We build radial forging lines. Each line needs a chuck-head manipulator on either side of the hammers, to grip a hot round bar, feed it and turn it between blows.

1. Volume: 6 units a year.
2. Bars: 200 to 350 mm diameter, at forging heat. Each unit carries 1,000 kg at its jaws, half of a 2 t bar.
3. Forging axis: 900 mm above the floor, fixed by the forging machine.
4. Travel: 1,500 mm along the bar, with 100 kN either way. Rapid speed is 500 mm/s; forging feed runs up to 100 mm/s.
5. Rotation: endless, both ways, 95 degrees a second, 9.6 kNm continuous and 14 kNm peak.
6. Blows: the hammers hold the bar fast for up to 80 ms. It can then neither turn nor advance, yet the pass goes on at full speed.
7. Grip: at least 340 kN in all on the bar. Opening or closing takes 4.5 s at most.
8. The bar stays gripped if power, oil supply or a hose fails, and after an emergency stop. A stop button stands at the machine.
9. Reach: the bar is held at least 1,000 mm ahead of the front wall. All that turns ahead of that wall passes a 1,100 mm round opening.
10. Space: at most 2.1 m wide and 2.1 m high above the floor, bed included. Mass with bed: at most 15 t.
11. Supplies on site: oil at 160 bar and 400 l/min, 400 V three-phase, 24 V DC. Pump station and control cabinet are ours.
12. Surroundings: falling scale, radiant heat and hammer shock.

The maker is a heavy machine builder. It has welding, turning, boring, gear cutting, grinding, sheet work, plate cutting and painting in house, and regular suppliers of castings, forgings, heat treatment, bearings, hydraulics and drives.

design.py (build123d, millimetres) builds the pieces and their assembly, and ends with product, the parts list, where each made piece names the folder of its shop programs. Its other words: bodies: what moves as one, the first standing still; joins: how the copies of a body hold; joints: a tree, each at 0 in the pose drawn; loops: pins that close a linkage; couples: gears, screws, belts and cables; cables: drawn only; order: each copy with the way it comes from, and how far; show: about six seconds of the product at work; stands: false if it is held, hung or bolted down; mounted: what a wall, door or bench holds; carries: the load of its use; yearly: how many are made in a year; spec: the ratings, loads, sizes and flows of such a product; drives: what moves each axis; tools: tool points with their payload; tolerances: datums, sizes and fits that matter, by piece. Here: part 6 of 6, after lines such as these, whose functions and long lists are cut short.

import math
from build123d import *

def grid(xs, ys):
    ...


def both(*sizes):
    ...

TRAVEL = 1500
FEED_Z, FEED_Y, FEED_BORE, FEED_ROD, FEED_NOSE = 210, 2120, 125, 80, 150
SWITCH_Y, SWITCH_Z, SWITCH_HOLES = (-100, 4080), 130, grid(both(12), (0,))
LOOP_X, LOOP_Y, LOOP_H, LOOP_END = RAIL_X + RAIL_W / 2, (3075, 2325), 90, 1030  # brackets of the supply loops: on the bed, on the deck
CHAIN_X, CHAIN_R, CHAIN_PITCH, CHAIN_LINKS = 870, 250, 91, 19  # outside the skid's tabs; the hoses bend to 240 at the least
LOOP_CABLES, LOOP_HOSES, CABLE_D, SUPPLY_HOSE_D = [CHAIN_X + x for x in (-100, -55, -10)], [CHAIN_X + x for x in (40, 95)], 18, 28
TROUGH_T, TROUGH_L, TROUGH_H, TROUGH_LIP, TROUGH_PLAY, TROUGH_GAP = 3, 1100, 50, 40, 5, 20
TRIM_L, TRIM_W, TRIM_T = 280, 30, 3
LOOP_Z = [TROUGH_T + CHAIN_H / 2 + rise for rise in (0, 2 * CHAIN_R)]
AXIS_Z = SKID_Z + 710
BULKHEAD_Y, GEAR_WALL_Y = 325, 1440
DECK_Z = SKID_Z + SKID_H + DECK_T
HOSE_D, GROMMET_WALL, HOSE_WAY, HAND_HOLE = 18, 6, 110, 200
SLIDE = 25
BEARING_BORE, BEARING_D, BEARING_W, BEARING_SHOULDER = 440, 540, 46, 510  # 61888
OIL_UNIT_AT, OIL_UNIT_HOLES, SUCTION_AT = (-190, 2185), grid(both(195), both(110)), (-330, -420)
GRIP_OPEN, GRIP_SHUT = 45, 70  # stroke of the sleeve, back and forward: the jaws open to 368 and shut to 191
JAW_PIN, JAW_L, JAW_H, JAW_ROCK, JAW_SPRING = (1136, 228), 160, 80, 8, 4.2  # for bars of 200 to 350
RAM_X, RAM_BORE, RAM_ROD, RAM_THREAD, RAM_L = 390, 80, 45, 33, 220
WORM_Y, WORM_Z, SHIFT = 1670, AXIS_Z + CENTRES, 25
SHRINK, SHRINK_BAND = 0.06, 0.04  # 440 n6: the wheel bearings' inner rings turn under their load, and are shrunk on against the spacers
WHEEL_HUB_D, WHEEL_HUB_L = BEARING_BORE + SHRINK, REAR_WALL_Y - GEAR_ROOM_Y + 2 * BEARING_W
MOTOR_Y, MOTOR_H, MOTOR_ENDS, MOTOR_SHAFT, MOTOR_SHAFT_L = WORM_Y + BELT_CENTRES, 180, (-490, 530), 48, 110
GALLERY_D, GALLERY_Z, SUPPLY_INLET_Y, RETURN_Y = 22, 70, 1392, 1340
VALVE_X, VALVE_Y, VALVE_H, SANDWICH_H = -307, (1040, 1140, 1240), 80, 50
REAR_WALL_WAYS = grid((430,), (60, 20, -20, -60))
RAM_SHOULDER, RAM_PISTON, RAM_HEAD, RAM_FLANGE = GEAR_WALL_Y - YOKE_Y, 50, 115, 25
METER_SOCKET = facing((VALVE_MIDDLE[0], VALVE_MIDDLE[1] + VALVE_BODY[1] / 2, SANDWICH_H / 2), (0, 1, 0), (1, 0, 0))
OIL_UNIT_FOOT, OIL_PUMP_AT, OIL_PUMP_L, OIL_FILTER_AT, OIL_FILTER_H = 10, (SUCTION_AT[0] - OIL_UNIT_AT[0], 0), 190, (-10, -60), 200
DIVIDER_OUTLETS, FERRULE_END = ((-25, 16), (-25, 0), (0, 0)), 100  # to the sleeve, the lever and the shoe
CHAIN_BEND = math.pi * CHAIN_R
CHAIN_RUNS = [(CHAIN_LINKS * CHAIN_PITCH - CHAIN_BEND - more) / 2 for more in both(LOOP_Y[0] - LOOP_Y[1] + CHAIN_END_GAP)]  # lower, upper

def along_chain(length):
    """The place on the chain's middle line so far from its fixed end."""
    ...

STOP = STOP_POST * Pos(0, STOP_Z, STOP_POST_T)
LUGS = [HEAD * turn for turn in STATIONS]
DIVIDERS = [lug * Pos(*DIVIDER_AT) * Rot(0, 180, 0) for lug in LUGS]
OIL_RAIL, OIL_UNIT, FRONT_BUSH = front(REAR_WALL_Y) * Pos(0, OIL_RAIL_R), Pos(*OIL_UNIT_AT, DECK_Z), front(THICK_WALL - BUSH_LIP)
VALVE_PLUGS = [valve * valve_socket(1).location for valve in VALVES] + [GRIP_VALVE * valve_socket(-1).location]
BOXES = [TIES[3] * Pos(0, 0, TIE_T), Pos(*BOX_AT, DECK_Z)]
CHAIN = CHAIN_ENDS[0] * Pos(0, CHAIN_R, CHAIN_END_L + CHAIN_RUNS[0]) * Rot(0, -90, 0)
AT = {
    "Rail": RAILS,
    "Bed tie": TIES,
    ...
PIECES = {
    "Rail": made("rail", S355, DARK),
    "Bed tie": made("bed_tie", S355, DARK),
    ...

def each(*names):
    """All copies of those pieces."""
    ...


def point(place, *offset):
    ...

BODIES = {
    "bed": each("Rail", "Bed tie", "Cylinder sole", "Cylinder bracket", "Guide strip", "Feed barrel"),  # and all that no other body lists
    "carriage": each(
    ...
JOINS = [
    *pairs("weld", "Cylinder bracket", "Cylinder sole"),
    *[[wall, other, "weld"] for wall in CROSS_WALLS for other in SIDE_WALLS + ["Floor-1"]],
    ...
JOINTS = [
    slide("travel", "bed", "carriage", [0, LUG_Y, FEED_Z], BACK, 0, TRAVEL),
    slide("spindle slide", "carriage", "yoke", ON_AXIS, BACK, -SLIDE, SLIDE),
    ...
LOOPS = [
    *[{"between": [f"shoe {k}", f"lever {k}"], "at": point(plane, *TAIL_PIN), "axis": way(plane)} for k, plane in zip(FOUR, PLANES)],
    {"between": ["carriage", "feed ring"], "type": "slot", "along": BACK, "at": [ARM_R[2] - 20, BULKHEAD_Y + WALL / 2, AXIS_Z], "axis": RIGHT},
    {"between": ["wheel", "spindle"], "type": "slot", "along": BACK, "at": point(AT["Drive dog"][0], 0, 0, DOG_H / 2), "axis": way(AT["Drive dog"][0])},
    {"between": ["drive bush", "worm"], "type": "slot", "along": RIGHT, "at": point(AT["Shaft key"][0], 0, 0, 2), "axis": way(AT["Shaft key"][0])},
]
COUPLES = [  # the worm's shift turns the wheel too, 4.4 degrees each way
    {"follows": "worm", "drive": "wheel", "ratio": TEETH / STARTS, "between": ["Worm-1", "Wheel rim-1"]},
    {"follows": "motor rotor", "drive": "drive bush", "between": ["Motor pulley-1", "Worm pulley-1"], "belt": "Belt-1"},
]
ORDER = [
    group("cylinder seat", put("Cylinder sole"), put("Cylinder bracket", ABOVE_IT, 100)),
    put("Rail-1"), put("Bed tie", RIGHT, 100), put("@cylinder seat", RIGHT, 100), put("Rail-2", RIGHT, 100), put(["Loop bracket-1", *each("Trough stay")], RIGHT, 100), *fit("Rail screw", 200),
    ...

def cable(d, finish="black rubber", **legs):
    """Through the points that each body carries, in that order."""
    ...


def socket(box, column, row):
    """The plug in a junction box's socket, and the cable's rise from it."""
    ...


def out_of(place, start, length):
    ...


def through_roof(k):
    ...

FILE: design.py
def loop(d, x, from_bed, onward):
    """A supply line: it rests in the rear trough, and runs from bracket to bracket in its own lane of the energy chain."""
    (low, high), (fixed, moving) = LOOP_Z, LOOP_Y
    bend = [point(CHAIN * along_chain(CHAIN_RUNS[0] + k * CHAIN_BEND / 12), 0, 0, CHAIN_X - x) for k in range(-1, 14)]
    return cable(d, bed=[*from_bed, *[(x, y, TROUGH_T + TRIM_T + d / 2 + 1) for y in (4250, 4100, fixed + 450, fixed + 350)], *[(x, y, low) for y in (fixed + 60, fixed + 20, fixed - 50)], *bend],
                 carriage=[*[(x, y, high) for y in (moving - 80, moving - 50, moving + 20, moving + 50)], *onward])


def through_rear_wall(k):
    x, z = REAR_WALL_WAYS[k][0], AXIS_Z + REAR_WALL_WAYS[k][1]
    return [*socket(1, k + 1, 0), (x - 20, 2065, z - 100), (x, 2030, z - 15), (x, 1990, z), (x, 1950, z), (x, 1865, z), (x, 1830, z)]


def over_roof(k, column, row):
    """From a socket, up the right wall below the belt guard, and onto the roof; k is its place in the bundle."""
    more = 12 * k
    return [*socket(1, column, row), (480, 2070, 680 + more), (556, 1940, 770 + more), (556, 1560, 960 + more), (556, 1400 + more, 1180), (556, 1350 + more, 1345 + more),
            (535, 1250 + more, 1432), (440, 1200 + more, 1428)]


def from_rail(k):
    return out_of(AT["Oil fitting"][k], 20, 30)


def to_oil_fitting(k):
    return from_rail(k)[::-1]


def grease_hose(k, outlet, body, *between):
    """From an outlet of that station's divider, through points on its lug."""
    start = [point(DIVIDERS[k], *DIVIDER_OUTLETS[outlet], FERRULE_END + z) for z in (0, 10)]
    return cable(8, spindle=[*start, *[point(LUGS[k], *at) for at in between]], **{body: out_of(AT["Grease fitting"][4 * outlet + k], 16, 10)[::-1]})


RAM_TOP, RAM_BOTTOM, RAM_PORTS = AXIS_Z + RAM_HEAD / 2, AXIS_Z - RAM_HEAD / 2, (GEAR_WALL_Y - RAM_L + 22, GEAR_WALL_Y - RAM_FLANGE - 22)
# Supplies, from the cabinet and the pump station, which are left out; they end at Junction box-1 and the feed cylinder's valve block.
#   400 V three-phase, 57 A (75 A peak), from the inverter behind 80 A fuses: 4 x 16 mm2 loop cable with earth -> Junction box-2 -> motor.
#     Bed and carriage each have an earth screw of their own.
#   400 V three-phase, 2 A, from a motor starter: four cores of the 25 x 1.5 mm2 loop cable -> oil unit and the motor's fan.
#   24 V, 16 A, from the cabinet's supply, a 4 A fuse for each load: 25 x 1.5 mm2 loop cable -> brake coil (3 A, its own contactor), three roof valves
#     (2.5 A each, amplifiers and pressure sensors on board); the feed valve (2.5 A) and both channels of the stop button plug into Junction box-1.
#   24 V, 1 A, sensors: screened loop cable -> motor encoder, spindle encoder, worm sensor, two slide transducers, the grip's stroke meter and the
#     oil unit's pressure switch, to the controller's inputs; both limit switches and the feed transducer plug into Junction box-1.
#   Oil, 160 bar, 400 l/min, with the relief valve and the accumulators' drain at the pump station: pressure and return loops -> filter, accumulators,
#     valves -> slide, shift and clamp cylinders; the clamp's share is reduced to 60 bar.
#   The stop button opens the safety relay: inverter off, brake shut, valves to their fail-safe position. That of the grip valve vents A and B,
#     so that the check plate on the spindle shuts. It does so too if a hose or a rotary seal fails, and its accumulator keeps the jaws closed.
#   Gear oil, 6 l/min: sump -> oil unit -> oil rail -> worm, drive bush, taper bearings, thrust washers, both spindle bushes and dogs -> sump.
#   The five loops run in the energy chain, between separators; cables and hoses are of chain grade.
CABLES = [
    *[loop(CABLE_D, x, [*socket(0, 3 + k, 2), (x - 645, 4320, 370), (x - 300, 4480 + 40 * k, 170), (x - 50, 4400 + 30 * k, 30)],
           [(x - 10, 2460, 590), (x - 40, 2495, 690), (x - 140, 2370, 810), (x - 375, 2220 - 25 * k, 770), *socket(1, k, 2)[::-1]]) for k, x in enumerate(LOOP_CABLES)],
    *[loop(SUPPLY_HOSE_D, x, [(start, 3820, FEED_Z), (start, 4000, FEED_Z), (start + 20, 4400, 130), (x - 400, 5480 - start * 4, 45), (x - 70, 5260 - start * 3.6, 20)],
           [(x - 30, 2540, 615), (x - 100, 2610, 775), (x - 170, 2540, 935), (x - 220, 2360, 1000), (side, 1900, 990), (side, y + 170, 1030), (side + 10, y + 10, 1260), (side - 60, y, z), *out_of(fitting, 54, 200)[::-1]])
      for x, start, side, y, z, fitting in zip(LOOP_HOSES, (205, 170), (590, 635), (SUPPLY_INLET_Y, RETURN_Y), (1480, 1450), AT["Supply fitting"])],
    *[cable(6, "green plastic", **{body: [*[point(BOXES[k], *at) for at in ((-230, 0, 5), (-245, 0, 7), (-280, 0, 70), (-200, -20, 215))], *socket(k, 0, 0)[::-1]]})
      for k, body in enumerate(("bed", "carriage"))],
    *[cable(d, carriage=[*socket(1, k, 1), (x, 2230, 830), (x, 2470, 1020), (x, 2490, 1400), (x, 2410, 1510), (x, MOTOR_Y + 85, 1510)])
      for k, (d, x) in enumerate(((18, 200), (10, 240), (8, 280)))],
    *[cable(8, carriage=[*over_roof(k, 3 + k, 1), (130, y - 5, 1428), (70, y - 17, 1430), (0, y - 27, 1470), (-60, y - 27, 1570), *[point(plug, x, 0, 18) for x in (reach, 36)]])
      for k, (y, plug, reach) in enumerate(zip(VALVE_Y, VALVE_PLUGS, (55, 55, 130)))],
    cable(8, carriage=[*over_roof(3, 5, 2), (130, 1285, 1428), (40, 1295, 1450), (-60, 1305, 1560), (-190, 1385, 1660), *out_of(AT["Stroke meter"][0] * METER_SOCKET.location, 16, 30)[::-1]]),
    cable(8, bed=[*[point(STOP, 0, y, z) for y, z in grid((-34, -80, -500, -560), (30,))], (170, 4300, 450), (60, 4215, 370), *socket(0, 3, 1)[::-1]]),
    cable(10, carriage=[*socket(1, 4, 2), (375, 2215, 655), (340, 2275, 560), (200, 2290, 445), (40, 2270, 470), point(OIL_UNIT, 170, 85, 50)]),
    cable(SUPPLY_HOSE_D, carriage=[point(AT["Suction fitting"][0], 0, 0, 54), point(OIL_UNIT, OIL_PUMP_AT[0], -OIL_PUMP_L / 2, AXIS_Z + SUCTION_AT[1] - DECK_Z)]),
    cable(HOSE_D, carriage=[*out_of(OIL_UNIT * Pos(*OIL_FILTER_AT), OIL_FILTER_H, 60), (-250, 2085, 850), (-270, 2050, 1050), (-240, 2050, 1190), *out_of(AT["Delivery fitting"][0], 36, 10)[::-1]]),
    cable(10, carriage=[*from_rail(0), (-170, 1848, 1450), (-330, 1840, 1480)], shift_piston=to_oil_fitting(3)),
    *[cable(10, carriage=[*from_rail(k), (x - 45, 1825, 1450), (x - 25, 1740, 1490), (x - 5, 1610, 1450), (x, 1520, 1345), (x, 1420, 1345), (x, 1300, 1370), (x, 1020, 1370), *onward], **end)
      for k, x, onward, end in ((1, 35, [(-40, 930, 1350)], {"yoke": to_oil_fitting(4)}),
                                (2, 85, [(70, 560, 1330), (50, 420, 1230), (50, 340, 1215), (20, 220, 1210), *to_oil_fitting(5)], {}))],
    cable(8, carriage=[*through_rear_wall(0), (330, 1810, 1030), (220, 1810, 1140), (150, 1800, 1380), (-90, 1690, 1445), (-185, WORM_Y, 1445)]),
    cable(8, carriage=[*through_rear_wall(1), (450, 1600, 930), (320, 1560, 1040), (190, 1530, 1170), (100, 1515, 1195), (40, 1515, 1195)]),
    *[cable(8, carriage=[*through_rear_wall(k), (430, 1620, 600), (150, 1570, 420), (20 * side, 1520, 400), (20 * side, 1420, 400), (side * 200, 1330, 480),
                         (side * RAM_X, 1320, 740), (side * RAM_X, 1320, AXIS_Z - RAM_BORE / 2 - 10)]) for k, side in ((2, 1), (3, -1))],
    *[cable(6, bed=[(555, y, SWITCH_Z - 12), (555, y + 10, 80), *[(x, run, z) for run in (y + 80, y + 130, 4240, 4300)], (470, 4350, z), (200, 4330, 150), (column * 36 - 60, 4200, 290),
                    *socket(0, column, 1)[::-1]]) for x, y, z, column in zip((546, 555), SWITCH_Y, (100, 55), (4, 5))],
    cable(10, bed=[(110, 3820, 230), (110, 3900, 230), (95, 4040, 300), *socket(0, 5, 0)[::-1]]),
    *[cable(HOSE_D, carriage=[*through_roof(k), (x - 170, 1230, z + 25), (x, 1040, z), (x, 850, z), (x, 420, z)], feed_ring=[(x, 320, z), *out_of(fitting, 36, 15)[::-1]])
      for k, x, z, fitting in ((4, 100, 1272, AT["Feed fitting"][1]), (5, 188, 1232, AT["Feed fitting"][0]))],
    *[cable(HOSE_D, carriage=[*through_roof(k), (30, 1130 - 40 * k, 1190 + 130 * k), (300, y - 70, 1170 + 100 * k), (RAM_X, y, RAM_TOP + 90), (RAM_X, y, RAM_TOP)])
      for k, y in enumerate(RAM_PORTS)],
    *[cable(HOSE_D, carriage=[(RAM_X, y, RAM_BOTTOM), (RAM_X, y, 770), (240, y, 620), (-240, y, 620), (-RAM_X, y, 770), (-RAM_X, y, RAM_BOTTOM)]) for y in RAM_PORTS],
    *[cable(HOSE_D, carriage=[*through_roof(k), (x - 20, 1230, z - 70), (x - 10, 1350, z - 25), (x, 1420, z), (x, 1510, z), (x - 30, 1565, z + 70), (x - 90, 1560, 1500),
                              (fitting.position.X + 25, 1590, 1545), *out_of(fitting, 36, 20)[::-1]])
      for k, x, z, fitting in ((2, -135, 1330, AT["Shift fitting"][0]), (3, -105, 1315, AT["Shift fitting"][1]))],
    *[grease_hose(k, 0, "sleeve", (375, 221, -200), (340, 220, -290)) for k in range(4)],
    *[grease_hose(k, 1, f"lever {k + 1}", (420, 170, -140), (475, 70, -30)) for k in range(4)],
    *[grease_hose(k, 2, f"shoe {k + 1}", (325, 187, -158)) for k in range(4)],
]

product = {
    "name": "Chuck-head manipulator of a radial forging machine",
    "yearly": 6,
    "pieces": PIECES,
    "bodies": BODIES,
    "joins": JOINS,
    "joints": JOINTS,
    "loops": LOOPS,
    "couples": COUPLES,
    "cables": CABLES,
    "order": ORDER,
    # Strips and nose plate are aligned and screwed down first; their dowel holes are then drilled and reamed through both pieces at once.
    "tolerances": {
        "together": [["Rail", "Guide strip"], ["Spindle", "Nose plate"]],
        "Wheel hub": {"features": [{"at": [WHEEL_HUB_D / 2, 0, BEARING_W / 2], "size": both(SHRINK_BAND / 2), "ra": 0.8}]},
    },
    "drives": [
        {"joint": "travel", "by": ["Feed barrel-1", "Feed rod-1"], "rated": 100000, "peak": 115000, "speed": 500, "brake": True},  # load-holding valves are the brake
        {"joint": "spindle slide", "by": ["Slide barrel-1", "Slide rod-1"], "rated": 100000, "peak": 110000, "speed": 150},  # the force of both cylinders together
        {"joint": "rotation", "by": ["Motor stator-1", "Motor rotor-1"], "rated": 9600, "peak": 14000, "speed": 95, "brake": True, "with": "worm shift"},
        {"joint": "grip", "by": ["Drum-1", "Piston-1"], "rated": 444000, "peak": 464000, "speed": 30, "brake": True},  # the check plate is the brake
        {"joint": "worm shift", "by": ["Shift block-1", "Shift piston-1"], "rated": 60000, "peak": 66000, "speed": 560},
    ],
    "tools": [{"on": "Nose plate-1", "at": [0, -JAW_PIN[0], AXIS_Z], "payload_kg": 1000}],
    "show": [
        {"move": {"grip": -GRIP_OPEN, "travel": 400}, "seconds": 1},
        {"move": {"travel": 0}, "seconds": 0.8},
        {"move": {"grip": GRIP_SHUT}, "seconds": 1},
        *[step for blow in (1, 2, 3) for step in (
            {"move": {"travel": 150 * blow - 50, "spindle slide": SLIDE, "rotation": 15 * blow}, "seconds": 0.4},
            {"move": {"travel": 150 * blow, "spindle slide": -SLIDE}, "seconds": 0.2})],
        {"move": {"travel": TRAVEL, "spindle slide": 0, "rotation": 225}, "seconds": 2.2},
    ],
    "mounted": each("Rail", "Bed tie", "Cylinder sole"),
    "stands": False,
    "carries": [{"on": each("Jaw"), "newtons": 10000}],
    "spec": {
        "grams": 12100000,  # an estimate: 9.8 t for the unit and 2.3 t for this length of bed
        "volts": 400,
        "watts": 30000,
        "loads": [{"in": "Drum-1", "bar": 60}, {"in": "Shift block-1", "bar": 170}, {"joint": "rotation", "newton_metres": 10000}],
    },
}
